**Hand-over after the customer visit**

The customer builds small pick-and-place machines. They need an AC servo motor with a holding brake, an encoder and cables for the vertical axis, where the tool must not drop when power fails. They would take 20,000 a year. Purchasing aims at 170 euros, so our works cost should stay near 90.

It replaces motors on machines in the field, so these sizes are given:
- Flange 60 mm square, pilot 50 h7 and 3 mm high, four 5.5 mm holes on a 70 mm circle.
- Shaft 14 h6, 30 mm long from the mounting face, with a 5 x 5 x 14 key and an M5 thread in its end.
- Two leads, at least 250 mm long, with 4.2 mm pitch plugs: six ways for power and brake, nine for the encoder.
- Amplifier of the 200 V class, 3 A continuous and 10 A peak.

What it must do:
- 400 W: 1.27 N m continuous at 3000 rpm, 3.82 N m peak, top speed 6000 rpm.
- Carry 245 N radially, 5 mm from the shaft's end, with 98 N axially. Bearings to last 20,000 h at 3000 rpm.
- Hold 1.27 N m without power, with no more than 1.5 degrees of play. The amplifier does the stopping. The brake must release on 24 V less 10% and take 10 W at most.
- Report position to 20 bits a turn over a serial line.
- Run at rated load in 40 °C air, bolted to a 250 mm square plate.
- IP67, except at the shaft's passage and the plugs.

Room: 155 mm behind the mounting face. Nothing rigid may stand more than 50 mm to the side of the shaft's axis. Mass 2.3 kg at most.

We have machining, grinding, presses, welding, winding, painting and electronics assembly in house. Regular suppliers cover castings, forgings, profiles, sheet metal, plastics, rubber, sintered parts, springs and magnets.

## Design

## What the vertical axis asks for

400 W at 3000 rpm is 400 / 314 = 1.27 N m; the peak is three times that. With 245 N acting 5 mm from the shaft's end, and bearing centres 15 and 123.5 mm behind the mounting face, the front bearing carries 245 x 148.5 / 108.5 = 335 N and the rear one 90 N. The front bearing also takes the axial load.

The brake only holds, so it is sized for static torque and little wear. Length and cost are the other limits.

## Where brake, bearing and encoder go

The order from the front is flange, stator, brake, rear bearing, encoder. Flange, frame, brake housing and cap add up to 24 + 60.5 + 46.5 + 18.5 = 149.5 mm.

| Choice | Taken | Alternative | Why it loses |
|---|---|---|---|
| Rear bearing | in the brake housing's rear wall | in a plate between motor and brake | one more machined casting and sealed joint, against the cost aim; the shorter span is not needed |
| Stator core | hinged, wound open | closed ring, wound through the slot mouths | the needle needs an empty lane in each slot; with a third less copper, 53 W of winding heat becomes 80 W |
| Brake | springs on a disc with two friction faces | one friction face | 181 N x 0.35 x 18.1 mm = 1.15 N m, under 1.27 |
| Encoder | glass disc on the shaft's tail, no bearings of its own | complete encoder with bearings and coupling | more parts, length and cost |
| Stator frame | extrusion | die-cast pot | draft over 60 mm leaves more metal to bore away |

The long bearing span is acceptable. Taken as a plain 16 mm shaft, it bows 9,800 N mm x 108.5² / (15.6 x 206,000 x 3,217) = about 0.01 mm between the bearings. The air gap is 0.45 mm.

## Torque from 3 A

Twelve teeth face eight poles. Each tooth carries 54 turns of 0.53 mm wire, and four coils in series make a phase. The estimate is 0.48 N m/A when hot, so 2.7 A gives rated torque. Saturation lowers the yield at peak, where 8.7 A should give 3.82 N m. At 6000 rpm about 187 V is expected. These figures need a bench test.

Copper heat is 3 x 2.7² x 1.8 ohm x 1.35 for hot copper = 53 W. Potting carries it from the coil heads to the frame.

The core is sheared behind every slot. Eleven hinges, 0.7 mm thick, hold the teeth in a row for winding; the stack is then rolled shut. The frame is shrunk over it at 180 °C, 0.03 to 0.13 mm tight. Heat loosens that grip, so a 2 mm dowel keys the core: 3.82 N m / 27.5 mm = 139 N.

Cogging repeats every 15 degrees with this tooth and pole count. The magnets therefore lie in two rows, 7.5 degrees apart. At 6000 rpm a 3.9 g magnet pulls outward with 0.0039 x 0.0149 x 628² = 23 N. Glue holds it, at 0.12 MPa on 200 mm² where hot epoxy bears several, and a glass-fibre wrap guards it.

## Shaft loads and bearings

A 6202 in front is held both ways by shoulders and circlips. It and the seal lie behind the mounting face, so that the shaft is 14 h6 up to there; a groove cored into the pilot's face keeps the casting's walls even round the seal. A 6001 behind floats against a 40 N wave washer, so heat cannot jam the shaft. For the front one, P = 0.56 x 335 + 1.88 x (98 + 40) = 447 N. With C = 7.65 kN, life is (7650 / 447)³ x 10⁶ / 180,000 = 27,800 h.

At the undercut beneath the front bearing's rear edge, 14.6 mm across, bending stress is 32 x 90 x 104 / (pi x 14.6³) = 31 MPa. With a notch factor of 3 that is 93 MPa, a third of the 280 MPa that C45 bears in rotating bending, so it is ample; its hardness serves the seal's track.

## Holding the tool without power

Six springs of 0.7 mm wire, compressed from 17.4 to 12.1 mm, give 30 N each. They press an armature on a friction disc, and the disc on a fixed plate. Holding torque is 2 x 181 N x 0.35 x 18.1 mm = 2.3 N m.

The disc slides on a square hub. Play is 2 x (0.04 / 6.5 + 0.05 / 22.75) rad = 0.96 degrees, counting the hub's clearance and the armature's on its spacers.

The gap is only 0.1 mm, so that a small coil can close it. Disc, armature and spacers are ground or faced to hold it. The coil takes 24² / 68 = 8.5 W.

## Counting to 20 bits beside a brake

A sensor reads a reflective glass disc. A magnet on the shaft's end would cost less, but the brake's magnet switches 13.7 mm away. A chosen shim under the disc's hub sets the sensor gap. Its range, 0.1 to 0.6 mm, suffices only once the front bearing's shoulder is held to 0.05 mm; ±0.2 is still drawn. The disc is centred on the turning shaft before its glue is cured.

## Keeping water out and leads in

O-rings seal both ends of the frame and the cap. The tie screws stand outside them. A flat gasket seals the lead block, which straddles the frame's rear joint; liquid sealant closes the joint beneath it. The block's front screws stand 12.8 mm off centre, where the frame's wall is 5.1 mm and takes blind holes. On the centre line it is 2 mm.

A flat-sided collar between two walls of the block takes pull and twist on the 7.4 mm power lead. A screwed clamp in the cap holds the 6.4 mm encoder lead. Rubber bushings seal both.

## Pieces at 20,000 a year

| Pieces | Material | Process | What it asks of the shape |
|---|---|---|---|
| Front flange, brake housing | A380 | die cast, turned, drilled | draft; 0.6 mm stock on machined faces |
| Frame | 6063-T6 | extruded, bored, milled, painted | one section throughout |
| Stator, rotor laminations | M270-35A, M400-50A | progressive stamping | pegs that lock sheet to sheet |
| Shaft | C45 | turned, milled, hardened, ground | undercuts at ground shoulders |
| Brake yoke, hub | sintered steel | sintered, ground | straight pull; yoke also drilled |
| Armature, fixed plate | DC01 | stamped, ground | flat faces, notches open to the rim |
| Friction disc | phenolic lining (bakelite) | hot pressed, faced, broached | stock on faces and hole |
| Spacers, encoder hub | 11SMnPb30, 6061-T6 | turned | round |
| Balance rings | brass C260 | stamped | flat, with holes for putty |
| Brake springs | spring steel | coiled | closed ends |
| Cap, lead block, clamp, encoder base, bobbin, tooth insulators | PBT-GF30, V0 grade at live parts | injection moulded | draft, thin even walls |
| Bushings, grommet | NBR | compression moulded | shapes that strip from the mould |
| Gasket, label | NBR, PET | die cut | flat |
| Connection and encoder boards | FR4 | etched, assembled | round; the encoder's has one flat |

Bearings, seals, circlips, springs for the bearing, magnets, wire, screws, plugs and the hot-surface sign are bought.

## Building it and opening it again

1. Wind the open core, roll it shut, solder the connection board, shrink on the frame, fit the dowel, solder the lead and pot.
2. Fit the front bearing in the flange and set the stator on it.
3. Build the rotor, slide the complete brake on its hub, and press on the rear bearing.
4. Guide the rotor through the stator into the front bearing. Add circlip, oil seal and key.
5. Slide the housing over brake and bearing, release the brake, and tighten yoke and tie screws.
6. Set the encoder and close the cap, then the lead block. Stick on label and hot-surface sign.

Four screws open the cap, and a service loop lets it be held 40 mm off. The brake cannot be changed without pulling the rear bearing. That is the price of having no middle plate.

## Check against the brief

- **Flange, pilot, holes, key, thread, plugs:** met, as given.
- **Shaft, 14 h6 over 30 mm:** met. With the seal in a boss that stands 9.5 mm out of the face, only the outer 20.7 mm would be 14 h6. Seal and front bearing therefore lie that much further back, which makes the motor 140 + 9.5 = 149.5 mm long.
- **Leads, 250 mm:** met; the power lead is about 290 mm and the encoder lead longer.
- **400 W, 1.27 and 3.82 N m, 6000 rpm, 3 and 10 A:** to be tested. The estimates are 2.7 and 8.7 A.
- **Shaft loads, 20,000 h:** not yet shown. Fatigue allows 27,800 h by calculation, but the grease's life at about 100 °C must still be worked out.
- **Holding 1.27 N m:** met at 2.3 N m on clean faces. If grease lowers friction to 0.21, only 1.38 remains. At every start the amplifier therefore loads the closed brake downward with 1.3 x 1.27 = 1.65 N m, the tool's weight included, and lowers the tool and bars the axis if it slips. The manual makes this test a condition of use. How far the tool sinks while the brake closes is open: the closing time must be measured, and the amplifier must hold the axis that long, even when the mains fail, so the stop circuit must cut the 24 V first and the amplifier only after that time.
- **Play, 1.5 degrees:** 0.96 as drawn, but the hub's flats, the disc's hole and the armature's notches have no tolerances yet. These must keep the clearance within 0.12 mm on the hub and 0.15 mm on the spacers, which gives 1.44.
- **Release on 21.6 V:** to be tested. The estimate allows about 0.1 mm of wear, so repeated emergency stops would use it up; how many it bears must be worked out for the manual.
- **Brake power, 10 W:** met, 8.5 W.
- **20 bits over a serial line:** not shown. The disc is made for it, but sensor and line driver are not in the model yet and must be chosen for 104 °C; accuracy is then to be tested.
- **Rated load in 40 °C air:** to be tested. The frame may stand 61 K over the air and the encoder board at about 104 °C. Of this, 4 K are the price of the flange's extra 9.5 mm, through which about 52 of the 68 W leave: 52 x 9.5 / (0.096 W/mm K x 1,200 mm²). The board's socket and both jackets are 105 °C grades, so the manual sets the amplifier's overload cut-out at 2.7 A continuous; the test must show that it acts before 105 °C is reached. One kelvin is no margin for an estimate, so the socket, its plug, both jackets and the power lead's stop collar need a higher grade before release. A frame at 101 °C burns a hand, so the motor carries a hot-surface sign on the flank away from the leads, and its manual requires that the machine's guards keep hands off it.
- **IP67:** to be tested. The weak place is the lead block's rear, where the housing's draft lowers gasket squeeze from 23 to 14%. Plain NBR bears about 100 °C for long and the frame may reach 101 °C, so O-rings, gasket and bushings must be of a heat-resistant NBR grade, good for 120 °C.
- **155 mm behind the face:** met, 149.5.
- **50 mm to the side:** met, 42.4 over the lead block.
- **2.3 kg:** estimated at 2.06 with leads; to be weighed.
- **Works cost, 90 euros:** not costed; prices and work times must be added up first. The missing middle plate, cast ends, extruded frame, sintered brake parts and bearingless encoder serve it.
- **20,000 a year:** not shown. One shift of 2,000 h gives each motor 6 minutes; winding, potting and grinding must be timed against that. The shaped metal, plastic and rubber pieces start from dies, moulds, bar machines or a spring coiler.

The brake test at every start, the amplifier's hold while the brake closes, the limit on emergency stops, the cut-out's setting and the guards have no shape in the model that follows. They must stand in the manual, and no motor is released without it, because people work beside it.

design.py (build123d, millimetres) builds the pieces and their assembly, and ends with product, the parts list, where each made piece names the folder of its shop programs. Its other words: bodies: what moves as one, the first standing still; joins: how the copies of a body hold; joints: a tree, each at 0 in the pose drawn; after: joints that move first; stops: copies that meet at the end of a range; springs: their two ends; cables: drawn only; order: each copy with the way it comes from, and how far; show: about six seconds of the product at work; stands: false if it is held, hung or bolted down; mounted: what a wall, door or bench holds; part_of: the larger machine; carries: the load of its use; yearly: how many are made in a year; spec: the ratings, loads, sizes and flows of such a product; drives: what moves each axis; tolerances: datums, sizes and fits that matter, by piece. Part 1 of 3:

FILE: design.py
"""400 W AC servo motor with holding brake and serial encoder, 60 mm flange.

A station is a distance behind the mounting face. Pieces on the shaft's line are drawn with
z toward the encoder, x toward the leads and y toward the label.
"""
import functools
import math

from build123d import *


# ---------------------------------------------------------------- outline of the body
SIDE = 60
HALF = SIDE / 2
CORNER_D = 80  # over the flange's corners
BOLT_CIRCLE, BOLT_HOLE = 70, 5.5  # 60 mm servo flange for M5 bolts
RELIEF_R, EDGE_R = 5, 1.5  # room for the bolts' key along each corner
SCREW_ACROSS, SCREW_OUT = 16.5, 26.5  # tie screws and cap screws stand in opposite pinwheels
CHANNEL_R, RIDGE_R = 3.5, 1  # channel that leads to each tie screw
STOCK = 0.6  # on the machined faces of the castings
EDGE_BREAK = 0.3  # round the mounting face and both ends of the frame
PITCH = {2: 0.4, 2.5: 0.45, 3: 0.5, 5: 0.8}  # ISO metric coarse
CLEAR = {2.5: 2.9, 3: 3.4}  # clearance holes

# ---------------------------------------------------------------- stations
SHAFT_END = -30
FRAME_AT, HOUSING_AT, CAP_AT, BODY_END = 24, 84.5, 131, 149.5
FRAME_L, HOUSING_L, CAP_L = HOUSING_AT - FRAME_AT, CAP_AT - HOUSING_AT, BODY_END - CAP_AT
STACK_AT, ROTOR_AT = 32.9, 32
YOKE_BACK = 119
FRONT_BEARING_AT, REAR_BEARING_AT = 9.5, 119.5  # the seal fits between mounting face and front bearing

# ---------------------------------------------------------------- bearings, seal, rings
FRONT_BEARING = (15, 35, 11, 21.4)  # 6202: bore, outside, width, over the inner ring
FRONT_BEARING_END = FRONT_BEARING_AT + FRONT_BEARING[2]
REAR_BEARING = (12, 28, 8, 17.1)  # 6001
REAR_SEAT_D = REAR_BEARING[1] + 0.01  # 0.007 to 0.022 over the ring, which slides under its wave washer
SEAL_OD, SEAL_W = 24, 7  # DIN 3760 A 15 x 24 x 7
BORE_CLIP_GROOVE, BORE_CLIP_SLOT, BORE_CLIP_T = 37, 1.6, 1.5  # DIN 472 35 x 1.5
SHAFT_CLIP_GROOVE, SHAFT_CLIP_SLOT, SHAFT_CLIP_T = 14.3, 1.1, 1  # DIN 471 15 x 1
WAVE_OD, WAVE_ID, WAVE_T, WAVE_H = 27.6, 23, 0.3, 1.4  # 3.4 high when free: 40 N on the rear bearing
SHIM_OD, SHIM_ID, SHIM_T = 27.9, 20, 0.3  # DIN 988 20 x 28, between wave washer and aluminium
CORD, CORD_ROOM, CORD_GROOVE = 1, 0.75, 1.3  # O-rings on the turned spigots, squeezed by a quarter
CAP_CORD, CAP_CORD_ROOM, CAP_CORD_GROOVE = 1.5, 1.15, 2  # the cap's O-ring is thicker, since its rebate is moulded
SPIGOT_L, SPIGOT_PLAY, LEAD_IN = 3, 0.04, 0.3

# ---------------------------------------------------------------- front flange
PLATE_T, FLANGE_DRAFT = 6, 0.8
PILOT_D, PILOT_H = 50, 3  # 50 h7 pilot of a 60 mm servo flange
GROOVE_ID, GROOVE_OD, GROOVE_FLOOR = 30, 38, 5  # cored into the pilot's face, so that the walls round the seal stay even
SEAL_SEAT_DEPTH, SEAL_STOP_D = 10.7, 22.8  # from the pilot's face
SHIELD_RELIEF_D, SHIELD_RELIEF = 30.5, 0.6  # the shoulder bears on the outer ring only
FLANGE_HUB_D, FLANGE_HUB_END, FLANGE_ROOM_D, FLANGE_FLOOR = 41.5, 24.5, 50.5, 3
TIE_L, TIE_THREAD = 75, 10

# ---------------------------------------------------------------- stator
CORE_D, CORE_SHRINK, CORE_BORE, FRAME_STEP_D = 56, 0.09, 34, 55
SHEET, SHEETS = 0.35, 114
STACK_L = SHEET * SHEETS
STACK_END = STACK_AT + STACK_L
TEETH, TOOTH_W, TOOTH_TIP, TOOTH_ROOT, SLOT_MOUTH, SLOT_R = 12, 4.6, 17.9, 24.7, 2, 0.25
SLOT_BACK = 25  # the yoke is 3 deep at its joints
HINGE_T, HINGE_RELIEF_W, HINGE_RELIEF, SLIT, OPEN_JOINT = 0.7, 1.9, 0.4, 0.02, 195  # the core is divided behind each slot
JOINT_RELIEF_W, JOINT_RELIEF = 2.6, 0.3  # shallow notch in the rim where the core's two ends meet
SLIT_OVERRUN = 0.08  # the shear runs out into the hinge's window or that notch
LOCK_D, LOCK_H, LOCK_GRIP, STATOR_LOCK_AT = 1.2, 0.2, 0.01, 21  # half-sheared pegs that lock sheet to sheet
DOWEL_D, DOWEL_L, DOWEL_AT, DOWEL_IN, DOWEL_GRIP = 2, 4, 69.8, 0.9, 0.01  # ISO 2338 m6, keys the core to the frame
DOWEL_GROOVE_W, DOWEL_GROOVE = 2.05, 1
PEG_D, PEG_GRIP, PEG_L, PEG_AT = 1.5, 0.04, 2, 25.8
LINER_T, LINER_CUFF = 0.18, 2
SADDLE_H, CHEEK_H, CHEEK_T, CHEEK_IN_W, CHEEK_OUT_W = 2.2, 5.5, 0.9, 8.6, 12.6  # tooth insulator
HEAD_IN, HEAD_OUT, EYE_R = 2.6, 3.1, 0.35  # a coil head's build at the tooth's tip and at its root
WIRE_D, TAIL_AT, TAIL_APART = 0.53, 19.3, 4.8  # winding wire and its two ends
RING_BOARD_D, RING_BOARD_BORE, RING_BOARD_T, TAIL_HOLE = 54.6, 34.6, 1, 0.8
PHASE_PAD_R, PHASE_PAD_ANGLES, PHASE_HOLE = 22.4, (-14, 16, 46), 1.35  # over the gaps between coil heads, 2.5 mm from the earthed housing
PHASE_CORES_Y = (-5.5, 5.5, 7.5)  # where U, V and W pass the frame's slot
RING_BOARD_AT = STACK_END + CHEEK_H
POTTING_H, POTTING_BORE, GLUE_LINE = 5.7, 34.3, 0.04
WIRE_SLOT_L, WIRE_SLOT_W, GROMMET_T, GROMMET_LIP, GROMMET_GRIP = 19, 3.8, 0.8, 0.7, 0.1  # under the lead block's cross arm

# ---------------------------------------------------------------- shaft and rotor
SHAFT_D = 14  # 14 h6 shaft end with a DIN 6885 key
KEY_W, KEY_L, KEYWAY_DEPTH = 5, 14, 3
KEYWAY_W = KEY_W - 0.03  # P9
END_THREAD, END_THREAD_L = 5, 10
SEAL_RAMP = (0.2, 1.5)  # lead-in for the seal's lip
BEARING_GRIP = 0.005  # k5 seats
COLLAR_D, ROTOR_SEAT_D, ROTOR_GRIP = 19, 16, 0.06
TAB_W, TAB_TIP, TAB_GROOVE_FLOOR = 2.9, 7.3, 7.1  # clocks the rotor's two packs
HUB_AT, HUB_BORE, HUB_GRIP, NECK_D = 82, 15, 0.02, 14
HUB_KEY_W, HUB_KEY_L, HUB_KEY_FLOOR, HUB_KEYWAY_TO = 3, 6, 5.7, 8.9  # DIN 6885 A, in line with the tabs' groove
TAIL_D, TAIL_PLAY, SHOULDER_AT, SHAFT_TAIL, TAIL_THREAD_L = 8, 0.02, 127.8, 132.7, 7.5
UNDERCUT_W, UNDERCUT = 1.3, 0.2  # at the ground shoulders
ROTOR_SHEET, PACK_SHEETS, ROTOR_LOCK_AT = 0.5, 42, 11.2  # two packs, back to back
PACK_L = ROTOR_SHEET * PACK_SHEETS
ROTOR_MIDDLE, ROTOR_END = ROTOR_AT + PACK_L, ROTOR_AT + 2 * PACK_L
POLES, ROTOR_CORE_D, RIB_W, RIB_H, ROW_OFFSET = 8, 26.8, 0.8, 0.6, 7.5
MAGNET_H, MAGNET_EDGE, MAGNET_L, WRAP_T = 3, 1.2, 20.9, 0.15
ROTOR_D = ROTOR_CORE_D + 2 * MAGNET_H
BALANCE_D, BALANCE_T, BALANCE_HOLE, BALANCE_CIRCLE, BALANCE_PLAY = 32, 2, 3, 24, 0.25

# ---------------------------------------------------------------- brake housing
HOUSING_DRAFT, CORE_DRAFT = 0.7, 1.2
TIE_SEAT = 5.5  # thickness under the tie screws' heads
HOUSING_MOUTH_D, REAR_WALL, REGISTER_L = 52, 3, 4
REAR_HUB_D, REAR_HOLE_D, POST_D, WEB_T = 33.5, 20, 7.2, 3
POST_R = 17.5  # brake screws and encoder screws
BRAKE_POSTS, ENCODER_POSTS = (30, 130, 230), (70, 180, 290)  # uneven, so that each goes in one way only
CAP_SPIGOT_D, CAP_SPIGOT_H, BASE_REGISTER_D = 47.4, 2, 44
CAP_THREAD, BOARD_THREAD = 8, 7

# ---------------------------------------------------------------- brake
BRAKE_D, YOKE_PLAY, YOKE_L, YOKE_BORE = 50, 0.05, 24, 15
POCKET_IN, POCKET_OUT, POCKET_L = 28, 41, 19.5
YOKE_SLOT_W, YOKE_RELIEF_D, YOKE_RELIEF = 6.5, 19, 0.7  # room for the coil's socket, and for the bearing's inner ring
LEAD_NOTCH_W, SPACER_NOTCH_W = 4.5, 5.1
SPRINGS, SPRING_CIRCLE, SPRING_POCKET_D, SPRING_POCKET_L = 6, 21.5, 4.5, 12
SPRING_D, SPRING_WIRE, SPRING_COILS, SPRING_FREE = 4.2, 0.7, 10, 17.4  # 30 N each
BRAKE_GAP, ARMATURE_T, DISC_T, FIXED_T = 0.1, 4, 3, 3
PLATE_D, ARMATURE_BORE, FIXED_BORE, DISC_D = 50.5, 16, 31.5, 39.5
LINING_BORE, LINING_H = 33, 0.25  # the disc bears on its outer ring only
DISC_BOSS_D, DISC_BOSS_L = 30, 4.4  # reaches forward through the fixed plate
SPACER_R, SPACER_D, SPACER_BORE, SPACER_ANGLES, SPACER_THREAD = 22.75, 5, 2.7, (60, 180, 300), 7
HUB_FLATS, HUB_CORNER, HUB_L, HUB_PLAY, HUB_LEAD = 21, 4, 8, 0.08, 0.8
BOBBIN_L, BOBBIN_WALL, BOBBIN_PLAY, BRAKE_COIL_D, START_SLOT_W = 19, 0.9, 0.35, 40.4, 1.2
COIL_SOCKET_X, COIL_SOCKET_W, COIL_SOCKET_T, COIL_SOCKET_L, COIL_PLUG_OUT = 22.6, 5.9, 4.5, 6, 2  # 2 ways at 2 mm
SPACER_L = DISC_T + ARMATURE_T + BRAKE_GAP
SPRING_L = SPRING_POCKET_L + BRAKE_GAP
YOKE_AT = YOKE_BACK - YOKE_L
ARMATURE_AT = YOKE_AT - BRAKE_GAP - ARMATURE_T
DISC_AT = ARMATURE_AT - DISC_T
FIXED_AT = DISC_AT - FIXED_T
BOBBIN_AT = YOKE_AT + POCKET_L - BOBBIN_L
COIL_SOCKET_AT = BOBBIN_AT + BOBBIN_L - BOBBIN_WALL

# ---------------------------------------------------------------- encoder
CODE_D, CODE_BORE, CODE_T, CODE_TRACK_R = 26, 11.6, 1, 10.7
CODE_HUB_D, CODE_SEAT_D, CODE_SEAT, CODE_HUB_L, CODE_HUB_DEPTH = 12, 18, 4.4, 6.7, 5
CODE_SPIGOT_D = 11.2  # leaves the disc room to be pushed true
CODE_SHIM_D, CODE_SHIM_T = 14, 0.3  # DIN 988, chosen from 0.1 to 0.6 for a gap of 1.5 +-0.1 under the sensor
CODE_HUB_AT = SHOULDER_AT + CODE_SHIM_T
BASE_H, BASE_RIM, BASE_POST_D, BASE_PLAY = 4.9, 1, 5.6, 0.35
BASE_NOTCH_W, BASE_NOTCH_AT = 12, 3.6  # lets the lead in
BOARD_D, BOARD_PLAY, BOARD_T, BOARD_BORE, BOARD_FLAT, BOARD_HOLE = 41.4, 0.3, 1.2, 8, 15, 2.7
BOARD_AT = CAP_AT + BASE_H
SOCKET_X, SOCKET_Y, SOCKET_ANGLE, SOCKET_W, SOCKET_L, SOCKET_H = -1, -10, 270, 9.5, 4.1, 4.25  # JST GH, 5 ways
PLUG_GRIP = 0.04  # of the small plugs in their sockets

# ---------------------------------------------------------------- cap, lead block, leads
CAP_D, CAP_FLANGE_T, CAP_BOSS_H, CAP_BOSS_D, CAP_EDGE_R, CAP_DRAFT = 52, 3, 5, 6.6, 1.5, 1.5
CAP_WALL, CAP_PLAY = 2.2, 0.2
OUTLET_Z, OUTLET_R = 9, 6
OUTLET_HOLE, BARB_L = 9, 1.2  # the board plug passes the bare hole
COLLAR_OUT_D, COLLAR_OUT_L = 10.6, 2.5
CLAMP_X, CLAMP_SCREW_Y, CLAMP_SEAT, CLAMP_BOSS_D, CLAMP_PILOT, CLAMP_HOLE = 18.6, 7, 10.3, 4.8, 1.75, 2.4  # the encoder lead's clamp
CLAMP_T, CLAMP_W, CLAMP_EAR_T, CLAMP_DRAFT = 3.6, 9.8, 2, 4
CRADLE_T, JAW_W, JAW_H = 1.6, 6.8, 5.2  # the jaws squeeze the jacket by a fifth
BLOCK_AT, BLOCK_FRONT, BLOCK_REAR, BLOCK_H = 80, -17, 15, 12.2
BLOCK_W, BLOCK_BASE_H, BLOCK_NOSE_W, BLOCK_CROSS_W, BLOCK_CROSS_L = 31.5, 3, 15, 24.5, 9
BLOCK_SCREW_X, BLOCK_SCREW_Y = 8.5, 11
FRAME_SCREW_Y, BLOCK_THREAD = 12.8, 3.2  # the front pair stands wider, where the frame's wall takes blind holes
BLOCK_WALL, BLOCK_DRAFT = 1.8, 1
GASKET_T, GASKET_ROOM, GASKET_WEB = 1.5, 1.15, 3  # squeezed 23% on the frame, 14% where the housing tapers
BUSH_L, BUSH_NECK_W, BUSH_GRIP = 4, 9.4, 0.15
STOP_W, STOP_H, STOP_L, STOP_PLAY, STOP_RIB = 10.8, 9, 2.5, 0.4, 1.3  # flat-sided collar on the power lead: takes pull, push and twist
POWER_D, POWER_Z, SIGNAL_D, STRAND_D, BRAKE_STRAND_D, LEAD_GRIP = 7.4, 5.6, 6.4, 1.6, 1.4, 0.4
WASHER_T, LUG_T, LOCK_T = 0.5, 0.8, 1
LABEL_AT, LABEL_L, LABEL_W, LABEL_T, LABEL_R = 63.7, 40, 22, 0.1, 1
SIGN_AT, SIGN_SIDE = 54, 25  # hot-surface sign, on the flank away from the leads
SIGN_R = SIGN_SIDE / math.sqrt(3)
CELL, CELL_PITCH, TOWER_L, PLUG_L = 3.7, 4.2, 10, 13  # 4.2 mm wire-to-wire plugs
LATCH_END = {2: 22, 3: 18}  # by the plug's columns
HOOD_L, HOOD_W, HOOD_H, HOOD_NECK_W, HOOD_NECK_H = 19, 18, 20, 11.5, 19
HOOD_SCREW_X, HOOD_SCREW_Z, HOOD_SEAT = -12.5, 6.3, 1.5
SLEEVE_D, SLEEVE_L = 8.8, 16


# ================================================================ helpers
def polar(r, angle):
    return r * math.cos(math.radians(angle)), r * math.sin(math.radians(angle))


def turn(point, angle):
    """A corner (x, y, and its radius if it has one) turned about the origin."""
    c, s = polar(1, angle)
    return (point[0] * c - point[1] * s, point[0] * s + point[1] * c, *point[2:])


def around(corners, count):
    return [turn(p, 360 * k / count) for k in range(count) for p in corners]


def slope(degrees):
    return math.tan(math.radians(degrees))


def outline(corners, plane=Plane.XY):
    """A polygon whose corners are (x, y) or (x, y, radius)."""
    with BuildSketch(plane) as sketch:
        Polygon(*[p[:2] for p in corners], align=None)
        for radius in sorted({p[2] for p in corners if len(p) > 2}):
            at = [Vector(p[:2]) for p in corners if p[2:] == (radius,)]
            fillet([v for v in sketch.vertices() if any((Vector(v) - p).length < 1e-4 for p in at)], radius)
    return sketch.sketch


def section(corners):
    """The half section (radius, z) of a round feature."""
    return outline(corners, Plane.XZ)


def filled(profile):
    """A profile (radius, z) closed along the axis."""
    return section([(0, profile[0][1]), *profile, (0, profile[-1][1])])


def tube(outside, inside, length):
    with BuildPart() as part:
        with BuildSketch():
            Circle(outside / 2)
            Circle(inside / 2, mode=Mode.SUBTRACT)
        extrude(amount=length)
    return part.part


def cored_hole(d, length):
    """The room of a core pin, d across at z = 0 and widening upward."""
    with BuildPart() as hole:
        Cone(d / 2, d / 2 + length * slope(0.7), length, align=(Align.CENTER, Align.CENTER, Align.MIN))
    return hole.part


def drilled_depth(d, thread_length, flat=False):
    """How deep the tap drill's full diameter goes in a blind hole."""
    return thread_length + (1.6 if flat else 3) * PITCH[d]


def tapped_hole(d, length, flat=False):
    """The room of a blind tapped hole, from z = 0 down; in a thin wall it is short, with a flat floor."""
    core, depth = (d - PITCH[d]) / 2, drilled_depth(d, length, flat)
    tip = 0 if flat else core * slope(31)
    with BuildPart() as hole:
        revolve(section([(0, 0), (d / 2, 0), (d / 2, -length), (core, -length), (core, -depth), (0, -depth - tip)]), Axis.Z)
    return hole.part


BOLT_AT = polar(BOLT_CIRCLE / 2, 45)
BOLTS = around([BOLT_AT], 4)
TIES = around([(SCREW_ACROSS, SCREW_OUT)], 4)
CAP_SCREWS = around([(-SCREW_ACROSS, SCREW_OUT)], 4)
RELIEF_AT = BOLT_AT[0] - RELIEF_R
BODY_CORNERS = around([(HALF, RELIEF_AT, EDGE_R), (RELIEF_AT, RELIEF_AT, RELIEF_R), (RELIEF_AT, HALF, EDGE_R)], 4)
TOOTH_ANGLES = [360 * k / TEETH for k in range(TEETH)]
SPRING_PLACES = [polar(SPRING_CIRCLE / 2, 360 * k / SPRINGS) for k in range(SPRINGS)]


def channelled_outline(plane):
    """The body's outline with the channel of each tie screw; a round ridge parts it from the corner relief."""
    tie, bolt = Vector(TIES[0]), Vector(BOLT_AT)
    near, far, apart = CHANNEL_R + RIDGE_R, RELIEF_R + RIDGE_R, (bolt - tie).length
    swing = math.degrees(math.acos((near**2 + apart**2 - far**2) / (2 * near * apart)))
    ridge = tie + (bolt - tie).normalized().rotate(Axis.Z, -swing) * near
    wall = SCREW_ACROSS - CHANNEL_R
    quarter = [((HALF, RELIEF_AT - EDGE_R), 0), ((HALF - EDGE_R, RELIEF_AT), -EDGE_R), ((bolt.X, RELIEF_AT), 0),
               (tuple(ridge + (bolt - ridge) * RIDGE_R / far)[:2], RELIEF_R), (tuple(ridge + (tie - ridge) * RIDGE_R / near)[:2], -RIDGE_R),
               ((wall, SCREW_OUT), CHANNEL_R), ((wall, HALF - RIDGE_R), 0), ((wall - RIDGE_R, HALF), -RIDGE_R)]
    ends = around([end for end, _ in quarter], 4)
    with BuildSketch(plane) as sketch:
        with BuildLine():
            for k, (_, radius) in enumerate(quarter * 4):
                RadiusArc(ends[k - 1], ends[k], radius) if radius else Line(ends[k - 1], ends[k])
        make_face()
    return sketch.sketch


def spigot_profile(d, face, way):
    """A spigot of the frame, from the joint face outward: the O-ring's groove, the register, the lead-in."""
    r, floor = (d - SPIGOT_PLAY) / 2, d / 2 - CORD_ROOM
    steps = [(floor, 0), (floor, CORD_GROOVE), (r, CORD_GROOVE), (r, SPIGOT_L - LEAD_IN), (r - LEAD_IN, SPIGOT_L)]
    return [(radius, face + way * z) for radius, z in steps]


# ================================================================ housing
FLANGE_END = FRAME_AT + SPIGOT_L
SEAL_FLOOR = SEAL_SEAT_DEPTH - PILOT_H
PILOT_PROFILE = [(PILOT_D / 2 - LEAD_IN, -PILOT_H), (PILOT_D / 2, LEAD_IN - PILOT_H), (PILOT_D / 2, 0)]
SEAL_BORE = [(SEAL_OD / 2 + LEAD_IN, -PILOT_H), (SEAL_OD / 2, 0.8 - PILOT_H), (SEAL_OD / 2, SEAL_FLOOR)]
FRONT_BORE = [(FRONT_BEARING[1] / 2 + 0.5, FLANGE_HUB_END), (FRONT_BEARING[1] / 2, FLANGE_HUB_END - 0.5), (FRONT_BEARING[1] / 2, FRONT_BEARING_AT),
              (SHIELD_RELIEF_D / 2, FRONT_BEARING_AT), (SHIELD_RELIEF_D / 2, FRONT_BEARING_AT - SHIELD_RELIEF),
              (SEAL_STOP_D / 2, FRONT_BEARING_AT - SHIELD_RELIEF), (SEAL_STOP_D / 2, SEAL_FLOOR)]


def plate_outline(plane=Plane.XY):
    with BuildSketch(plane) as plate:
        Rectangle(SIDE, SIDE)
        Circle(CORNER_D / 2, mode=Mode.INTERSECT)
        fillet(plate.vertices(), 2)
    return plate.sketch


@functools.cache
def flange_casting():
    """As it leaves the die, which parts at the mounting face."""
    lean = slope(2)
    with BuildPart() as casting:
        extrude(plate_outline(Plane.XY.offset(-STOCK)), amount=PLATE_T + STOCK, taper=FLANGE_DRAFT)
        extrude(outline(BODY_CORNERS, Plane.XY.offset(-STOCK)), amount=FRAME_AT + 2 * STOCK, taper=FLANGE_DRAFT)
        pilot, spigot = PILOT_D / 2 + STOCK, FRAME_STEP_D / 2 + STOCK
        revolve(filled([(pilot - 0.15, -PILOT_H), (pilot, 0),
                        (spigot, 0), (spigot, FRAME_AT), (spigot - 0.2, FLANGE_END + STOCK)]), Axis.Z)
        seal, seat, room, hub = SEAL_STOP_D / 2 - STOCK, FRONT_BEARING[1] / 2 - STOCK, FLANGE_ROOM_D / 2, FLANGE_HUB_D / 2
        depth = FLANGE_HUB_END - FLANGE_FLOOR
        narrowing = (PILOT_H + GROOVE_FLOOR) * lean
        revolve(section([(GROOVE_ID / 2, -PILOT_H), (GROOVE_ID / 2 + narrowing, GROOVE_FLOOR, 0.8),
                         (GROOVE_OD / 2 - narrowing, GROOVE_FLOOR, 0.8), (GROOVE_OD / 2, -PILOT_H)]), Axis.Z, mode=Mode.SUBTRACT)
        revolve(filled([(seal + 0.5, -PILOT_H), (seal, FRONT_BEARING_AT + STOCK), (seat - 0.2, FRONT_BEARING_AT + STOCK), (seat + 0.3, FLANGE_HUB_END), (hub, FLANGE_HUB_END),
                        (hub + depth * lean, FLANGE_FLOOR, 1.2), (room - (depth + SPIGOT_L) * lean, FLANGE_FLOOR, 1.2), (room, FLANGE_END + STOCK)]),
                Axis.Z, mode=Mode.SUBTRACT)
    return casting.part


def make_front_flange():
    with BuildPart() as flange:
        add(flange_casting())
        spigot = spigot_profile(FRAME_STEP_D, FRAME_AT, 1)
        revolve(section([(SIDE, FRAME_AT), *spigot, (0, FLANGE_END), (0, SIDE), (SIDE, SIDE)]), Axis.Z, mode=Mode.SUBTRACT)
        revolve(section([(PILOT_D / 2 - LEAD_IN, -SIDE), *PILOT_PROFILE, (SIDE, 0), (SIDE, -SIDE)]), Axis.Z, mode=Mode.SUBTRACT)
        mounting_face = flange.faces().filter_by(Plane.XY).sort_by(SortBy.AREA)[-1]
        chamfer(mounting_face.outer_wire().edges(), EDGE_BREAK)
        revolve(filled(FRONT_BORE), Axis.Z, mode=Mode.SUBTRACT)
        revolve(filled(SEAL_BORE), Axis.Z, mode=Mode.SUBTRACT)
        with BuildSketch(Plane.XY.offset(FRONT_BEARING_END)):
            Circle(BORE_CLIP_GROOVE / 2)
        extrude(amount=BORE_CLIP_SLOT, mode=Mode.SUBTRACT)
        with Locations(*BOLTS):
            Hole(BOLT_HOLE / 2)
        with Locations(*[(x, y, FRAME_AT) for x, y in TIES]):
            add(tapped_hole(3, TIE_THREAD), mode=Mode.SUBTRACT)
    return flange.part


FRAME_BORE = [(CORE_D / 2 + LEAD_IN, FRAME_L), (CORE_D / 2, FRAME_L - LEAD_IN), (CORE_D / 2, STACK_AT - FRAME_AT),
              (FRAME_STEP_D / 2, STACK_AT - FRAME_AT), (FRAME_STEP_D / 2, LEAD_IN), (FRAME_STEP_D / 2 + LEAD_IN, 0)]
FRAME_BLOCK_HOLES = [(HALF, side * FRAME_SCREW_Y, BLOCK_AT - BLOCK_SCREW_X - FRAME_AT) for side in (-1, 1)]


def make_stator_frame():
    with BuildPart() as frame:
        extrude(outline(BODY_CORNERS), amount=FRAME_L)
        chamfer(frame.faces().filter_by(Plane.XY).edges(), EDGE_BREAK)
        with Locations((HALF, 0, FRAME_L)):  # the rear edge stays square under the lead block, whose gasket crosses the joint
            Box(EDGE_BREAK, BLOCK_W, EDGE_BREAK, align=(Align.MAX, Align.CENTER, Align.MAX))
        revolve(filled(FRAME_BORE), Axis.Z, mode=Mode.SUBTRACT)
        with Locations(*TIES):
            Hole(CLEAR[3] / 2)
        with BuildSketch(Plane.YZ.offset(HALF)):
            with Locations((0, BLOCK_AT - FRAME_AT)):
                SlotOverall(WIRE_SLOT_L, WIRE_SLOT_W)
            with Locations((0, DOWEL_AT - FRAME_AT)):
                Circle(DOWEL_D / 2)
        extrude(amount=-HALF, mode=Mode.SUBTRACT)
        with Locations(*[Location(mouth, (0, 90, 0)) for mouth in FRAME_BLOCK_HOLES]):
            add(tapped_hole(2.5, BLOCK_THREAD, flat=True), mode=Mode.SUBTRACT)
    return frame.part


YOKE_SEAT = YOKE_BACK - HOUSING_AT
WAVE_SEAT = REAR_BEARING_AT + REAR_BEARING[2] + WAVE_H + SHIM_T - HOUSING_AT
HOUSING_END = HOUSING_L + CAP_SPIGOT_H
REAR_BORE = [(BRAKE_D / 2 + LEAD_IN, YOKE_SEAT - REGISTER_L), (BRAKE_D / 2, YOKE_SEAT - REGISTER_L + LEAD_IN), (BRAKE_D / 2, YOKE_SEAT),
             (REAR_SEAT_D / 2 + LEAD_IN, YOKE_SEAT), (REAR_SEAT_D / 2, YOKE_SEAT + LEAD_IN), (REAR_SEAT_D / 2, WAVE_SEAT)]
CAP_SPIGOT = [(CAP_SPIGOT_D / 2 - LEAD_IN, HOUSING_END), (CAP_SPIGOT_D / 2, HOUSING_END - LEAD_IN), (CAP_SPIGOT_D / 2, HOUSING_L)]
BASE_REGISTER = [(BASE_REGISTER_D / 2 + LEAD_IN, HOUSING_END), (BASE_REGISTER_D / 2, HOUSING_END - LEAD_IN), (BASE_REGISTER_D / 2, HOUSING_L)]
EARTH_AT = BLOCK_AT + BLOCK_SCREW_X  # inside the gasket, between the lead block's rear screws
HOUSING_BLOCK_HOLES = [(HALF, side * BLOCK_SCREW_Y, EARTH_AT - HOUSING_AT) for side in (-1, 1)]


@functools.cache
def housing_casting():
    """As it leaves the die, which parts at the front joint face."""
    parting, floor, lean = Plane.XY.offset(-STOCK), HOUSING_L - REAR_WALL, slope(CORE_DRAFT)
    with BuildPart() as casting:
        extrude(channelled_outline(parting), amount=HOUSING_L + 2 * STOCK, taper=HOUSING_DRAFT)
        extrude(outline(BODY_CORNERS, parting), amount=TIE_SEAT + STOCK, taper=HOUSING_DRAFT)
        spigot, ring, tip = CORE_D / 2 + STOCK, CAP_SPIGOT_D / 2 + STOCK, -SPIGOT_L - STOCK
        revolve(filled([(spigot - 0.2, tip), (spigot, -STOCK)]), Axis.Z)
        revolve(section([(BASE_REGISTER_D / 2 - STOCK, HOUSING_L), (ring, HOUSING_L), (ring - 0.2, HOUSING_END + STOCK),
                         (BASE_REGISTER_D / 2 - STOCK + 0.2, HOUSING_END + STOCK)]), Axis.Z)
        step, register = YOKE_SEAT - REGISTER_L, BRAKE_D / 2 - STOCK + 0.2
        revolve(filled([(HOUSING_MOUTH_D / 2, tip), (HOUSING_MOUTH_D / 2 - (step - tip) * lean, step), (register, step),
                        (register - 0.5, floor, 1.2)]), Axis.Z, mode=Mode.SUBTRACT)
        with BuildSketch(-Plane.XY.offset(floor + 0.5)) as webs:  # bearing hub, screw posts and their webs
            Circle(REAR_HUB_D / 2)
            for angle in BRAKE_POSTS + ENCODER_POSTS:
                with Locations(Rot(0, 0, angle)):
                    Rectangle(BRAKE_D / 2, WEB_T, align=(Align.MIN, Align.CENTER))
                    with Locations((POST_R, 0)):
                        Circle(POST_D / 2)
            fillet([v for v in webs.vertices() if Vector(v).length < POST_R + POST_D], 0.9)
        extrude(amount=floor - YOKE_SEAT + STOCK + 0.5, taper=2)
        roots = casting.edges().filter_by_position(Axis.Z, floor - 0.01, floor + 0.01)
        fillet([e for e in roots if math.hypot(e.center().X, e.center().Y) < POST_R + POST_D * 2 / 3], 0.6)
        seat = REAR_BEARING[1] / 2 - STOCK
        revolve(filled([(seat + 0.3, YOKE_SEAT - STOCK), (seat - 0.2, WAVE_SEAT - STOCK), (REAR_HOLE_D / 2 + 0.2, WAVE_SEAT - STOCK),
                        (REAR_HOLE_D / 2, HOUSING_L + STOCK)]), Axis.Z, mode=Mode.SUBTRACT)
    return casting.part


def make_brake_housing():
    with BuildPart() as housing:
        add(housing_casting())
        revolve(section([(SIDE, 0), *spigot_profile(CORE_D, 0, -1), (0, -SPIGOT_L), (0, -SIDE), (SIDE, -SIDE)]), Axis.Z, mode=Mode.SUBTRACT)
        revolve(section([(0, SIDE), (0, HOUSING_L), *BASE_REGISTER[::-1], *CAP_SPIGOT, (SIDE, HOUSING_L), (SIDE, SIDE)]), Axis.Z, mode=Mode.SUBTRACT)
        revolve(filled(REAR_BORE), Axis.Z, mode=Mode.SUBTRACT)
        with Locations(*TIES, *[polar(POST_R, a) for a in BRAKE_POSTS]):
            Hole(CLEAR[3] / 2)
        with Locations(*[(x, y, HOUSING_L) for x, y in CAP_SCREWS]):
            add(tapped_hole(3, CAP_THREAD), mode=Mode.SUBTRACT)
        with Locations(*[(*polar(POST_R, a), HOUSING_L) for a in ENCODER_POSTS]):
            add(tapped_hole(2.5, BOARD_THREAD), mode=Mode.SUBTRACT)
        with BuildSketch(Plane.YZ.offset(HALF)):
            with Locations((0, EARTH_AT - HOUSING_AT)):
                Circle(3 / 2)
        extrude(amount=-HALF, mode=Mode.SUBTRACT)
        with Locations(*[Location(mouth, (0, 90, 0)) for mouth in HOUSING_BLOCK_HOLES]):
            add(tapped_hole(2.5, BLOCK_THREAD, flat=True), mode=Mode.SUBTRACT)
    return housing.part


CAP_BORE = CAP_SPIGOT_D + CAP_PLAY
CAP_RING_ROOM = CAP_BORE + 2 * CAP_CORD_GROOVE


def cap_outlet_hole(length=10):
    """The room of the side core that forms the lead's hole."""
    with BuildPart() as hole:
        with Locations(Plane.YZ.offset(CAP_BORE / 2 - 2)):
            with Locations((0, OUTLET_Z)):
                add(cored_hole(OUTLET_HOLE, length))
    return hole.part


CLAMP_SCREWS = [(CLAMP_X, side * CLAMP_SCREW_Y) for side in (-1, 1)]
CRADLE_DEPTH = OUTLET_Z + JAW_H / 2 - CLAMP_SEAT
SADDLE_DEPTH = JAW_H - CRADLE_DEPTH


def cap_cradle():
    """The clamp's fixed jaw: a rib between two screw bosses, hanging from the cap's roof."""
    roof = CAP_L - CAP_WALL
    with BuildPart() as cradle:
        with BuildSketch(Plane.XY.offset(roof + 0.5)):
            with Locations((CLAMP_X, 0)):
                Rectangle(CRADLE_T, 2 * CLAMP_SCREW_Y)
            with Locations(*CLAMP_SCREWS):
                Circle(CLAMP_BOSS_D / 2 + 0.1)
        extrude(amount=CLAMP_SEAT - roof - 0.5, taper=1)
        with BuildSketch(Plane.YZ):
            with Locations((0, CLAMP_SEAT)):
                Ellipse(JAW_W / 2, CRADLE_DEPTH)
        extrude(amount=HALF, mode=Mode.SUBTRACT)
        with BuildSketch(Plane.XY.offset(CLAMP_SEAT)):
            with Locations(*CLAMP_SCREWS):
                Circle(CLAMP_PILOT / 2)
        extrude(amount=roof - CLAMP_SEAT - 0.5, mode=Mode.SUBTRACT)
    return cradle.part


def cap_room():
    """The cap's inside, with the O-ring's rebate at its mouth."""
    roof = CAP_L - CAP_WALL
    with BuildPart() as room:
        revolve(filled([(CAP_RING_ROOM / 2, 0), (CAP_RING_ROOM / 2, CAP_CORD_ROOM), (CAP_BORE / 2, CAP_CORD_ROOM), (CAP_BORE / 2, CAP_SPIGOT_H),
                        (CAP_BORE / 2 - (roof - CAP_SPIGOT_H) * slope(CAP_DRAFT), roof, 1)]), Axis.Z)
        add(cap_cradle(), mode=Mode.SUBTRACT)
    return room.part


def cap_shell():
    with BuildPart() as cap:
        extrude(channelled_outline(Plane.XY), amount=CAP_FLANGE_T, taper=CAP_DRAFT)
        revolve(filled([(CAP_D / 2, 1), (CAP_D / 2 - (CAP_L - 1) * slope(CAP_DRAFT), CAP_L, CAP_EDGE_R)]), Axis.Z)
        with BuildSketch(Plane.XY.offset(1)):
            for x, y in CAP_SCREWS:
                SlotCenterPoint((0.88 * x, 0.88 * y), (x, y), CAP_BOSS_D)
        extrude(amount=CAP_BOSS_H - 1, taper=CAP_DRAFT)
        with BuildPart(mode=Mode.PRIVATE) as outlet:
            with BuildSketch(Plane.YZ.offset(HALF)):
                with BuildLine():
                    shoulder = polar(OUTLET_R, CAP_DRAFT)
                    foot = OUTLET_R / polar(1, CAP_DRAFT)[0] + OUTLET_Z * slope(CAP_DRAFT)
                    Polyline((shoulder[0], OUTLET_Z + shoulder[1]), (foot, 0), (-foot, 0), (-shoulder[0], OUTLET_Z + shoulder[1]))
                    ThreePointArc((shoulder[0], OUTLET_Z + shoulder[1]), (0, OUTLET_Z + OUTLET_R), (-shoulder[0], OUTLET_Z + shoulder[1]))
                make_face()
            extrude(amount=-OUTLET_R - 1)
            split(bisect_by=Plane((HALF, 0, 0), z_dir=(-1, 0, -slope(CAP_DRAFT))))
        add(outlet.part)
        add(cap_room(), mode=Mode.SUBTRACT)
        with Locations(*CAP_SCREWS):
            add(cored_hole(CLEAR[3], CAP_BOSS_H), mode=Mode.SUBTRACT)
    return cap.part


def make_encoder_cap():
    with BuildPart() as cap:
        add(cap_shell())
        add(cap_outlet_hole(), mode=Mode.SUBTRACT)
    return cap.part


def make_lead_clamp():
    """The loose jaw; z = 0 lies on the cradle's bosses, and the lead runs along x."""
    lean = SADDLE_DEPTH * slope(3)
    with BuildPart() as clamp:
        with BuildSketch():
            Rectangle(CLAMP_T, 2 * CLAMP_SCREW_Y)
            with Locations((0, -CLAMP_SCREW_Y), (0, CLAMP_SCREW_Y)):
                Circle(CLAMP_BOSS_D / 2)
        extrude(amount=CLAMP_EAR_T, taper=CLAMP_DRAFT)
        with BuildSketch():
            Rectangle(CLAMP_T, CLAMP_W)
        extrude(amount=SADDLE_DEPTH + CLAMP_EAR_T, taper=CLAMP_DRAFT)
        fillet(clamp.edges().group_by(Axis.Z)[-1].filter_by(Axis.X), 3)
        jaw = [(-JAW_W / 2, 0), (JAW_W / 2, 0), (JAW_W / 2 - lean, SADDLE_DEPTH, 2.4), (lean - JAW_W / 2, SADDLE_DEPTH, 2.4)]
        extrude(outline(jaw, Plane.YZ), amount=CLAMP_T, both=True, mode=Mode.SUBTRACT)
        with Locations((0, -CLAMP_SCREW_Y), (0, CLAMP_SCREW_Y)):
            Hole(CLAMP_HOLE / 2)
    return clamp.part


OUTLET_FACE = HALF - OUTLET_Z * slope(CAP_DRAFT)
OUTLET_WALL = OUTLET_FACE - CAP_BORE / 2 + 0.6
BARB_END = OUTLET_WALL + BARB_L


def make_cap_bushing():
    """z = 0 is the outlet's face; the barb springs out behind the wall."""
    bore, body = (SIGNAL_D - LEAD_GRIP) / 2, OUTLET_HOLE / 2 + 0.1
    with BuildPart() as bushing:
        revolve(section([(bore, COLLAR_OUT_L), (COLLAR_OUT_D / 2, COLLAR_OUT_L, 0.8), (COLLAR_OUT_D / 2, 0), (body, 0), (body, -OUTLET_WALL),
                         (body + 0.5, -OUTLET_WALL), (body - 0.3, -BARB_END), (bore, -BARB_END)]), Axis.Z)
    return bushing.part


# The lead block, its gasket and its bushing: z = 0 is the frame's flat, x runs along the shaft.
BUSH_FRONT = BLOCK_FRONT + BLOCK_WALL
STOP_FRONT = BUSH_FRONT + BUSH_L + BLOCK_WALL
CHAMBER_FRONT, CHAMBER_REAR = STOP_FRONT + STOP_L + STOP_PLAY + STOP_RIB, BLOCK_REAR - GASKET_WEB
CHAMBER_W, CHAMBER_H = BLOCK_NOSE_W - 2 * BLOCK_WALL, BLOCK_H - BLOCK_WALL
CHAMBER_CROSS_L, CHAMBER_CROSS_W = BLOCK_CROSS_L - 2 * BLOCK_WALL, BLOCK_CROSS_W - 2 * BLOCK_WALL
BLOCK_SCREWS = [(x, side * y) for x, y in ((-BLOCK_SCREW_X, FRAME_SCREW_Y), (BLOCK_SCREW_X, BLOCK_SCREW_Y)) for side in (-1, 1)]


def cross(front, rear, width, arm_length, arm_width, radius):
    """Corners of a bar from front to rear with a cross arm at x = 0."""
    upper = [(rear, width / 2), (arm_length / 2, width / 2), (arm_length / 2, arm_width / 2),
             (-arm_length / 2, arm_width / 2), (-arm_length / 2, width / 2), (front, width / 2)]
    return [(x, y, radius) for x, y in upper] + [(x, -y, radius) for x, y in upper[::-1]]


GASKET_WINDOW = cross(CHAMBER_FRONT, CHAMBER_REAR, CHAMBER_W - 1, CHAMBER_CROSS_L, CHAMBER_CROSS_W, 0.8)
GASKET_OUTLINE = cross(BLOCK_FRONT, BLOCK_REAR, CHAMBER_W - 1 + 2 * GASKET_WEB, CHAMBER_CROSS_L + 2 * GASKET_WEB, CHAMBER_CROSS_W + 2 * GASKET_WEB, 0.8)


def lead_arch(x, width):
    """An arch over the lead: in the front wall it takes the bushing's neck, in the two inner walls it shuts in the lead's stop collar."""
    flare = POWER_Z * slope(3)
    with BuildSketch(Plane.YZ.offset(x)) as arch:
        with BuildLine():
            Polyline((width / 2, POWER_Z), (width / 2 + flare, GASKET_ROOM), (-width / 2 - flare, GASKET_ROOM), (-width / 2, POWER_Z))
            ThreePointArc((width / 2, POWER_Z), (0, POWER_Z + width / 2 - 0.2), (-width / 2, POWER_Z))
        make_face()
    return arch.sketch


def block_outside():
    with BuildPart() as block:
        with BuildSketch():
            with Locations(((BLOCK_FRONT + BLOCK_REAR) / 2, 0)):
                RectangleRounded(BLOCK_REAR - BLOCK_FRONT, BLOCK_W, 1.5)
        extrude(amount=BLOCK_BASE_H, taper=BLOCK_DRAFT)
        with BuildPart(mode=Mode.PRIVATE) as nose:
            with BuildSketch():
                with Locations((BLOCK_FRONT, 0)):
                    Rectangle(BLOCK_REAR - BLOCK_FRONT - 0.8, BLOCK_NOSE_W, align=(Align.MIN, Align.CENTER))
            extrude(amount=BLOCK_H, taper=BLOCK_DRAFT)
            fillet(nose.edges().group_by(Axis.Z)[-1].sort_by(Axis.X)[-1], 3.5)
            fillet([e for e in nose.edges() if abs(e.center().Y) > 1 and e.center().Z > 1 and e.center().X > BLOCK_FRONT + 1], 1.2)
        add(nose.part)
        with BuildPart(mode=Mode.PRIVATE) as arm:
            with BuildSketch():
                RectangleRounded(BLOCK_CROSS_L, BLOCK_CROSS_W, 2)
            extrude(amount=BLOCK_H + 0.2, taper=BLOCK_DRAFT)
            fillet(arm.edges().group_by(Axis.Z)[-1], 1.5)
        add(arm.part)
    return block.part


def block_room():
    """The gasket's bed, which leaves a foot under each screw, the wiring chamber and the pockets of bushing and stop collar."""
    underside = Plane.XY.offset(GASKET_ROOM)
    gasket_bed = cross(BLOCK_FRONT - 1, BLOCK_REAR + 1, CHAMBER_W + 2 * GASKET_WEB - 0.6, CHAMBER_CROSS_L + 2 * GASKET_WEB + 0.4, BLOCK_W + 4, 0.6)
    with BuildPart() as room:
        extrude(outline(gasket_bed), amount=GASKET_ROOM)
        for front, rear, width, height, edge in ((CHAMBER_FRONT, CHAMBER_REAR, CHAMBER_W, CHAMBER_H, 1.2),
                                                 (-CHAMBER_CROSS_L / 2, CHAMBER_CROSS_L / 2, CHAMBER_CROSS_W, CHAMBER_H + 0.2, 0.6)):
            with BuildPart() as chamber:
                with BuildSketch(underside):
                    with Locations(((front + rear) / 2, 0)):
                        RectangleRounded(rear - front, width, edge + 0.4)
                extrude(amount=height - GASKET_ROOM, taper=BLOCK_DRAFT)
                fillet(chamber.edges().group_by(Axis.Z)[-1], edge)
        with BuildSketch(underside):
            for front, length in ((BUSH_FRONT, BUSH_L), (STOP_FRONT, STOP_L + STOP_PLAY)):
                with Locations((front, 0)):
                    Rectangle(length, CHAMBER_W, align=(Align.MIN, Align.CENTER))
        extrude(amount=CHAMBER_H - GASKET_ROOM, taper=BLOCK_DRAFT)
        extrude(lead_arch(BLOCK_FRONT - 1, BUSH_NECK_W), amount=BLOCK_WALL + 2, dir=(1, 0, 0))
        extrude(lead_arch(BUSH_FRONT + 1, POWER_D + LEAD_GRIP), amount=CHAMBER_FRONT - BUSH_FRONT + 0.5, dir=(1, 0, 0))
        split(bisect_by=Plane((BLOCK_FRONT - 1, 0, GASKET_ROOM), z_dir=(1, 0, -slope(4))))
    return room.part


def make_lead_block():
    with BuildPart() as block:
        add(block_outside())
        add(block_room(), mode=Mode.SUBTRACT)
        with Locations(*BLOCK_SCREWS):
            add(cored_hole(CLEAR[2.5], BLOCK_BASE_H), mode=Mode.SUBTRACT)
    return block.part


def make_block_bushing():
    with BuildPart() as bushing:
        with BuildSketch(Plane.YZ.offset(BUSH_FRONT)):
            with Locations((0, GASKET_ROOM)):
                Rectangle(CHAMBER_W + 2 * BUSH_GRIP, CHAMBER_H - GASKET_ROOM + BUSH_GRIP, align=(Align.CENTER, Align.MIN))
        extrude(amount=BUSH_L)
        extrude(lead_arch(BLOCK_FRONT, BUSH_NECK_W), amount=BLOCK_WALL, dir=(1, 0, 0))
        with BuildSketch(Plane.YZ):
            with Locations((0, POWER_Z)):
                Circle((POWER_D - LEAD_GRIP) / 2)
        extrude(amount=BLOCK_FRONT, mode=Mode.SUBTRACT)
    return bushing.part


def make_block_gasket():
    with BuildPart() as gasket:
        extrude(outline(GASKET_OUTLINE), amount=GASKET_T)
        extrude(outline(GASKET_WINDOW), amount=GASKET_T, mode=Mode.SUBTRACT)
        with Locations((DOWEL_AT - BLOCK_AT, 0)):
            Hole(GASKET_WEB / 2)  # over the core's dowel
    return gasket.part


def make_slot_grommet():
    """Lines the frame's slot, so that no core lies on a milled edge."""
    with BuildPart() as grommet:
        with BuildSketch():
            SlotOverall(WIRE_SLOT_L + GROMMET_GRIP, WIRE_SLOT_W + GROMMET_GRIP, rotation=90)
        extrude(amount=-WIRE_SLOT_W)
        with Locations(Location((0, 0, -HALF), (0, 90, 0))):
            Cylinder(CORE_D / 2 + 0.1, WIRE_SLOT_L, mode=Mode.SUBTRACT)
        with BuildSketch():
            SlotOverall(WIRE_SLOT_L + 2 * GROMMET_LIP, WIRE_SLOT_W + 2 * GROMMET_LIP, rotation=90)
        extrude(amount=GROMMET_T)
        with BuildSketch():
            SlotOverall(WIRE_SLOT_L - 2 * GROMMET_T, WIRE_SLOT_W - 2 * GROMMET_T, rotation=90)
        extrude(amount=WIRE_SLOT_W, both=True, mode=Mode.SUBTRACT)
    return grommet.part


LABEL_CORNERS = [(sx * LABEL_L / 2, sy * LABEL_W / 2, LABEL_R) for sx, sy in ((1, 1), (-1, 1), (-1, -1), (1, -1))]


def make_label():
    with BuildPart() as label:
        extrude(outline(LABEL_CORNERS), amount=LABEL_T)
    return label.part


def make_hot_sign():
    with BuildPart() as sign:
        extrude(outline([(*polar(SIGN_R, a), LABEL_R) for a in (90, 210, 330)]), amount=LABEL_T)
    return sign.part


# ================================================================ stator
HALF_PITCH = 180 / TEETH


def back_corner(root, back):
    """Where the flat back of a slot on the x axis meets the shoulder at the root of the tooth below it."""
    c, s = polar(1, HALF_PITCH)
    return back, (back * c - root) / s


def slot_corners():
    """A winding slot on the x axis, with its mouth. Its back is flat, so that the yoke keeps its depth across the joint."""
    c, s = polar(1, HALF_PITCH)
    lower = [(CORE_BORE / 2 - 1, -SLOT_MOUTH / 2), ((TOOTH_TIP - s * SLOT_MOUTH / 2) / c, -SLOT_MOUTH / 2),
             turn((TOOTH_TIP, TOOTH_W / 2), -HALF_PITCH), turn((TOOTH_ROOT, TOOTH_W / 2), -HALF_PITCH), back_corner(TOOTH_ROOT, SLOT_BACK)]
    return [(x, y, SLOT_R) for x, y in (*lower, *[(x, -y) for x, y in lower[::-1]])]


SLOT_ANGLES = [a + HALF_PITCH for a in TOOTH_ANGLES]
CORE_R = (CORE_D + CORE_SHRINK) / 2
STATOR_LOCKS = [polar(STATOR_LOCK_AT, a) for a in TOOTH_ANGLES]


def rim_notch(floor, width, beyond=0.5):
    """A notch on the x axis that runs out through the core's rim."""
    return [(floor, -width / 2, 0.15), (CORE_R + beyond, -width / 2), (CORE_R + beyond, width / 2), (floor, width / 2, 0.15)]


DOWEL_NOTCH = rim_notch(CORE_R - DOWEL_GROOVE, DOWEL_GROOVE_W)
JOINT_NOTCH = [turn(p, OPEN_JOINT) for p in rim_notch(CORE_R - JOINT_RELIEF, JOINT_RELIEF_W, JOINT_RELIEF_W / 2)]

HINGE_ANGLES = [a for a in SLOT_ANGLES if a != OPEN_JOINT]
HINGE_WINDOW_AT = CORE_R - HINGE_T - HINGE_RELIEF / 2
SLIT_ENDS = {a: CORE_R - (JOINT_RELIEF if a == OPEN_JOINT else HINGE_T + HINGE_RELIEF) + SLIT_OVERRUN for a in SLOT_ANGLES}


def interlocked(face, thickness, locks):
    """A lamination with half-sheared locks: a pit below, and above it a peg that grips in the next sheet's pit."""
    with BuildPart() as sheet:
        extrude(face, amount=thickness)
        with BuildSketch():
            with Locations(*locks):
                Circle(LOCK_D / 2)
        extrude(amount=LOCK_H, mode=Mode.SUBTRACT)
        with BuildSketch(Plane.XY.offset(thickness)):
            with Locations(*locks):
                Circle((LOCK_D + LOCK_GRIP) / 2)
        extrude(amount=LOCK_H)
    return sheet.part


def make_stator_lamination():
    """A divided core: twelve teeth, sheared apart behind the slots, hang together by eleven thin hinges at the rim.

    The stack opens into a row, in which each tooth stands free for the winding flyer, and is then rolled shut.
    The frame, shrunk over it, presses its butt faces and its two ends together.
    """
    with BuildSketch() as face:
        Circle(CORE_R)
        Circle(CORE_BORE / 2, mode=Mode.SUBTRACT)
        with PolarLocations(0, TEETH, HALF_PITCH):
            add(outline(slot_corners()), mode=Mode.SUBTRACT)
        for angle, end in SLIT_ENDS.items():
            Rectangle(end, SLIT, rotation=angle, align=(Align.MIN, Align.CENTER), mode=Mode.SUBTRACT)
        with Locations(*[Rot(0, 0, a) * Pos(HINGE_WINDOW_AT, 0) for a in HINGE_ANGLES]):
            SlotOverall(HINGE_RELIEF_W, HINGE_RELIEF, rotation=90, mode=Mode.SUBTRACT)
        for notch in (JOINT_NOTCH, DOWEL_NOTCH):
            add(outline(notch), mode=Mode.SUBTRACT)
        with PolarLocations(PEG_AT, TEETH):
            Circle(PEG_D / 2, mode=Mode.SUBTRACT)
    return interlocked(face.sketch, SHEET, STATOR_LOCKS)


COIL_IN, COIL_OUT, COIL_EYE = TOOTH_TIP + LINER_T, TOOTH_ROOT - LINER_T, TOOTH_W + 2 * LINER_T
COIL_BACK = SLOT_BACK - LINER_T


def coil_half_width(x):
    """From a tooth's centre line to the liner's flap in the middle of the slot."""
    return x * slope(HALF_PITCH) - LINER_T / polar(1, HALF_PITCH)[0]


def make_slot_liner():
    """It lines a slot on the x axis, and stands out of the stack at both ends. Its two flaps are folded in over the wound coils,
    so that they cover the tooth tips, close the mouth and part the phases."""
    middle = polar(1, HALF_PITCH)[0]
    steel = [(TOOTH_TIP / middle, 0), *slot_corners()[2:-2]]
    side = [turn(p, -HALF_PITCH) for p in ((COIL_IN, coil_half_width(COIL_IN)), (COIL_IN, COIL_EYE / 2), (COIL_OUT, COIL_EYE / 2))]
    side += [back_corner(COIL_OUT, COIL_BACK), (COIL_BACK, -LINER_T)]
    with BuildPart() as liner:
        with BuildSketch(Plane.XY.offset(-LINER_CUFF)):
            add(outline(steel))
            add(outline(side), mode=Mode.SUBTRACT)
            add(outline([(x, -y) for x, y in side[::-1]]), mode=Mode.SUBTRACT)
        extrude(amount=STACK_L + 2 * LINER_CUFF)
    return liner.part


INSULATOR_END = PEG_AT + PEG_D * 2 / 3


@functools.cache
def insulator_outside():
    """Saddle and cheeks, on the end of a tooth that lies along x; the liners' cuffs lie against them."""
    with BuildPart() as insulator:
        with BuildSketch(Plane.YZ.offset(TOOTH_TIP - CHEEK_T / 2)) as saddle:
            Rectangle(TOOTH_W, SADDLE_H, align=(Align.CENTER, Align.MIN))
            fillet(saddle.vertices().group_by(Axis.Y)[-1], EYE_R)
        extrude(amount=INSULATOR_END - TOOTH_TIP + CHEEK_T / 2)
        with BuildSketch():
            with Locations((TOOTH_TIP - CHEEK_T / 2, 0)):
                RectangleRounded(CHEEK_T, CHEEK_IN_W, 0.3)
            with Locations((TOOTH_ROOT + CHEEK_T / 2, 0)):
                RectangleRounded(CHEEK_T, CHEEK_OUT_W, 0.3)
        extrude(amount=CHEEK_H, taper=0.5)
    return insulator.part


def saddle_core():
    """The hollow under the saddle, which also clears the end sheet's lock."""
    with BuildPart() as core:
        with BuildSketch():
            with Locations(((TOOTH_TIP + TOOTH_ROOT) / 2, 0)):
                RectangleRounded(TOOTH_ROOT - TOOTH_TIP, TOOTH_W - 2 * CHEEK_T, 0.5)
        extrude(amount=SADDLE_H - CHEEK_T, taper=1)
    return core.part


def make_tooth_insulator():
    with BuildPart() as insulator:
        add(insulator_outside())
        add(saddle_core(), mode=Mode.SUBTRACT)
        with Locations((PEG_AT, 0)):
            Cylinder((PEG_D + PEG_GRIP) / 2, PEG_L, align=(Align.CENTER, Align.CENTER, Align.MAX))
        chamfer(insulator.edges().sort_by(Axis.Z)[0], 0.2)
    return insulator.part


@functools.cache
def coil_outside():
    """A coil with its two ends, round a tooth that lies along x; z = 0 is the stack's front end."""
    with BuildPart() as coil:
        for x, head in ((COIL_IN, HEAD_IN), (COIL_OUT, HEAD_OUT)):
            with BuildSketch(Plane.YZ.offset(x)):
                with Locations((0, STACK_L / 2)):
                    RectangleRounded(2 * coil_half_width(x), STACK_L + 2 * (SADDLE_H + head), head)
        loft(ruled=True)
        for angle in (-HALF_PITCH, HALF_PITCH):  # the outer layers end at the slots' flat backs
            split(bisect_by=Plane.YZ.rotated((0, 0, angle)).offset(COIL_BACK), keep=Keep.BOTTOM)
        with BuildSketch(Plane.XY.offset(STACK_L + SADDLE_H)):
            with Locations((TAIL_AT, -TAIL_APART / 2), (TAIL_AT, TAIL_APART / 2)):
                Circle(WIRE_D / 2)
        extrude(amount=CHEEK_H - SADDLE_H + RING_BOARD_T + 0.5)
    return coil.part


def make_coil():
    """54 turns, laid in layers; with their enamel they fill 76% of the liners."""
    with BuildPart() as coil:
        add(coil_outside())
        with BuildSketch(Plane.YZ):
            with Locations((0, STACK_L / 2)):
                RectangleRounded(COIL_EYE, STACK_L + 2 * SADDLE_H, EYE_R)
        extrude(amount=CORE_D, mode=Mode.SUBTRACT)
    return coil.part


def cuff_room():
    """The ring that the liners' cuffs and the coils in them fill at one end of the stack."""
    x, y = back_corner(TOOTH_ROOT, SLOT_BACK)
    with BuildPart() as room:
        with BuildSketch():
            add(outline([turn(p, a) for a in SLOT_ANGLES for p in ((x, y), (x, -y))]))
            RegularPolygon(TOOTH_TIP, TEETH, major_radius=False, rotation=HALF_PITCH, mode=Mode.SUBTRACT)
        extrude(amount=LINER_CUFF)
    return room.part


def potting(at, height, bore, end_place):
    """The resin round the coil heads at one end of the stack. It carries their heat to the frame, and bonds them to it."""
    with BuildPart() as resin:
        with Locations((0, 0, at)):
            add(tube(bore - GLUE_LINE, POTTING_BORE, height))
        with Locations(end_place):
            add(cuff_room(), mode=Mode.SUBTRACT)
        with PolarLocations(0, TEETH):
            with Locations(end_place):
                add(insulator_outside(), mode=Mode.SUBTRACT)
            add(coil_outside(), mode=Mode.SUBTRACT)
    return resin.part


def make_front_potting():
    return potting(-POTTING_H, POTTING_H, FRAME_STEP_D, Rot(180, 0, 0))


def make_rear_potting():
    return potting(STACK_L, CHEEK_H, CORE_D, Pos(0, 0, STACK_L))


TAILS = [[turn((TAIL_AT, side * TAIL_APART / 2), a) for side in (-1, 1)] for a in TOOTH_ANGLES]
PHASE_PADS = [polar(PHASE_PAD_R, a) for a in PHASE_PAD_ANGLES]
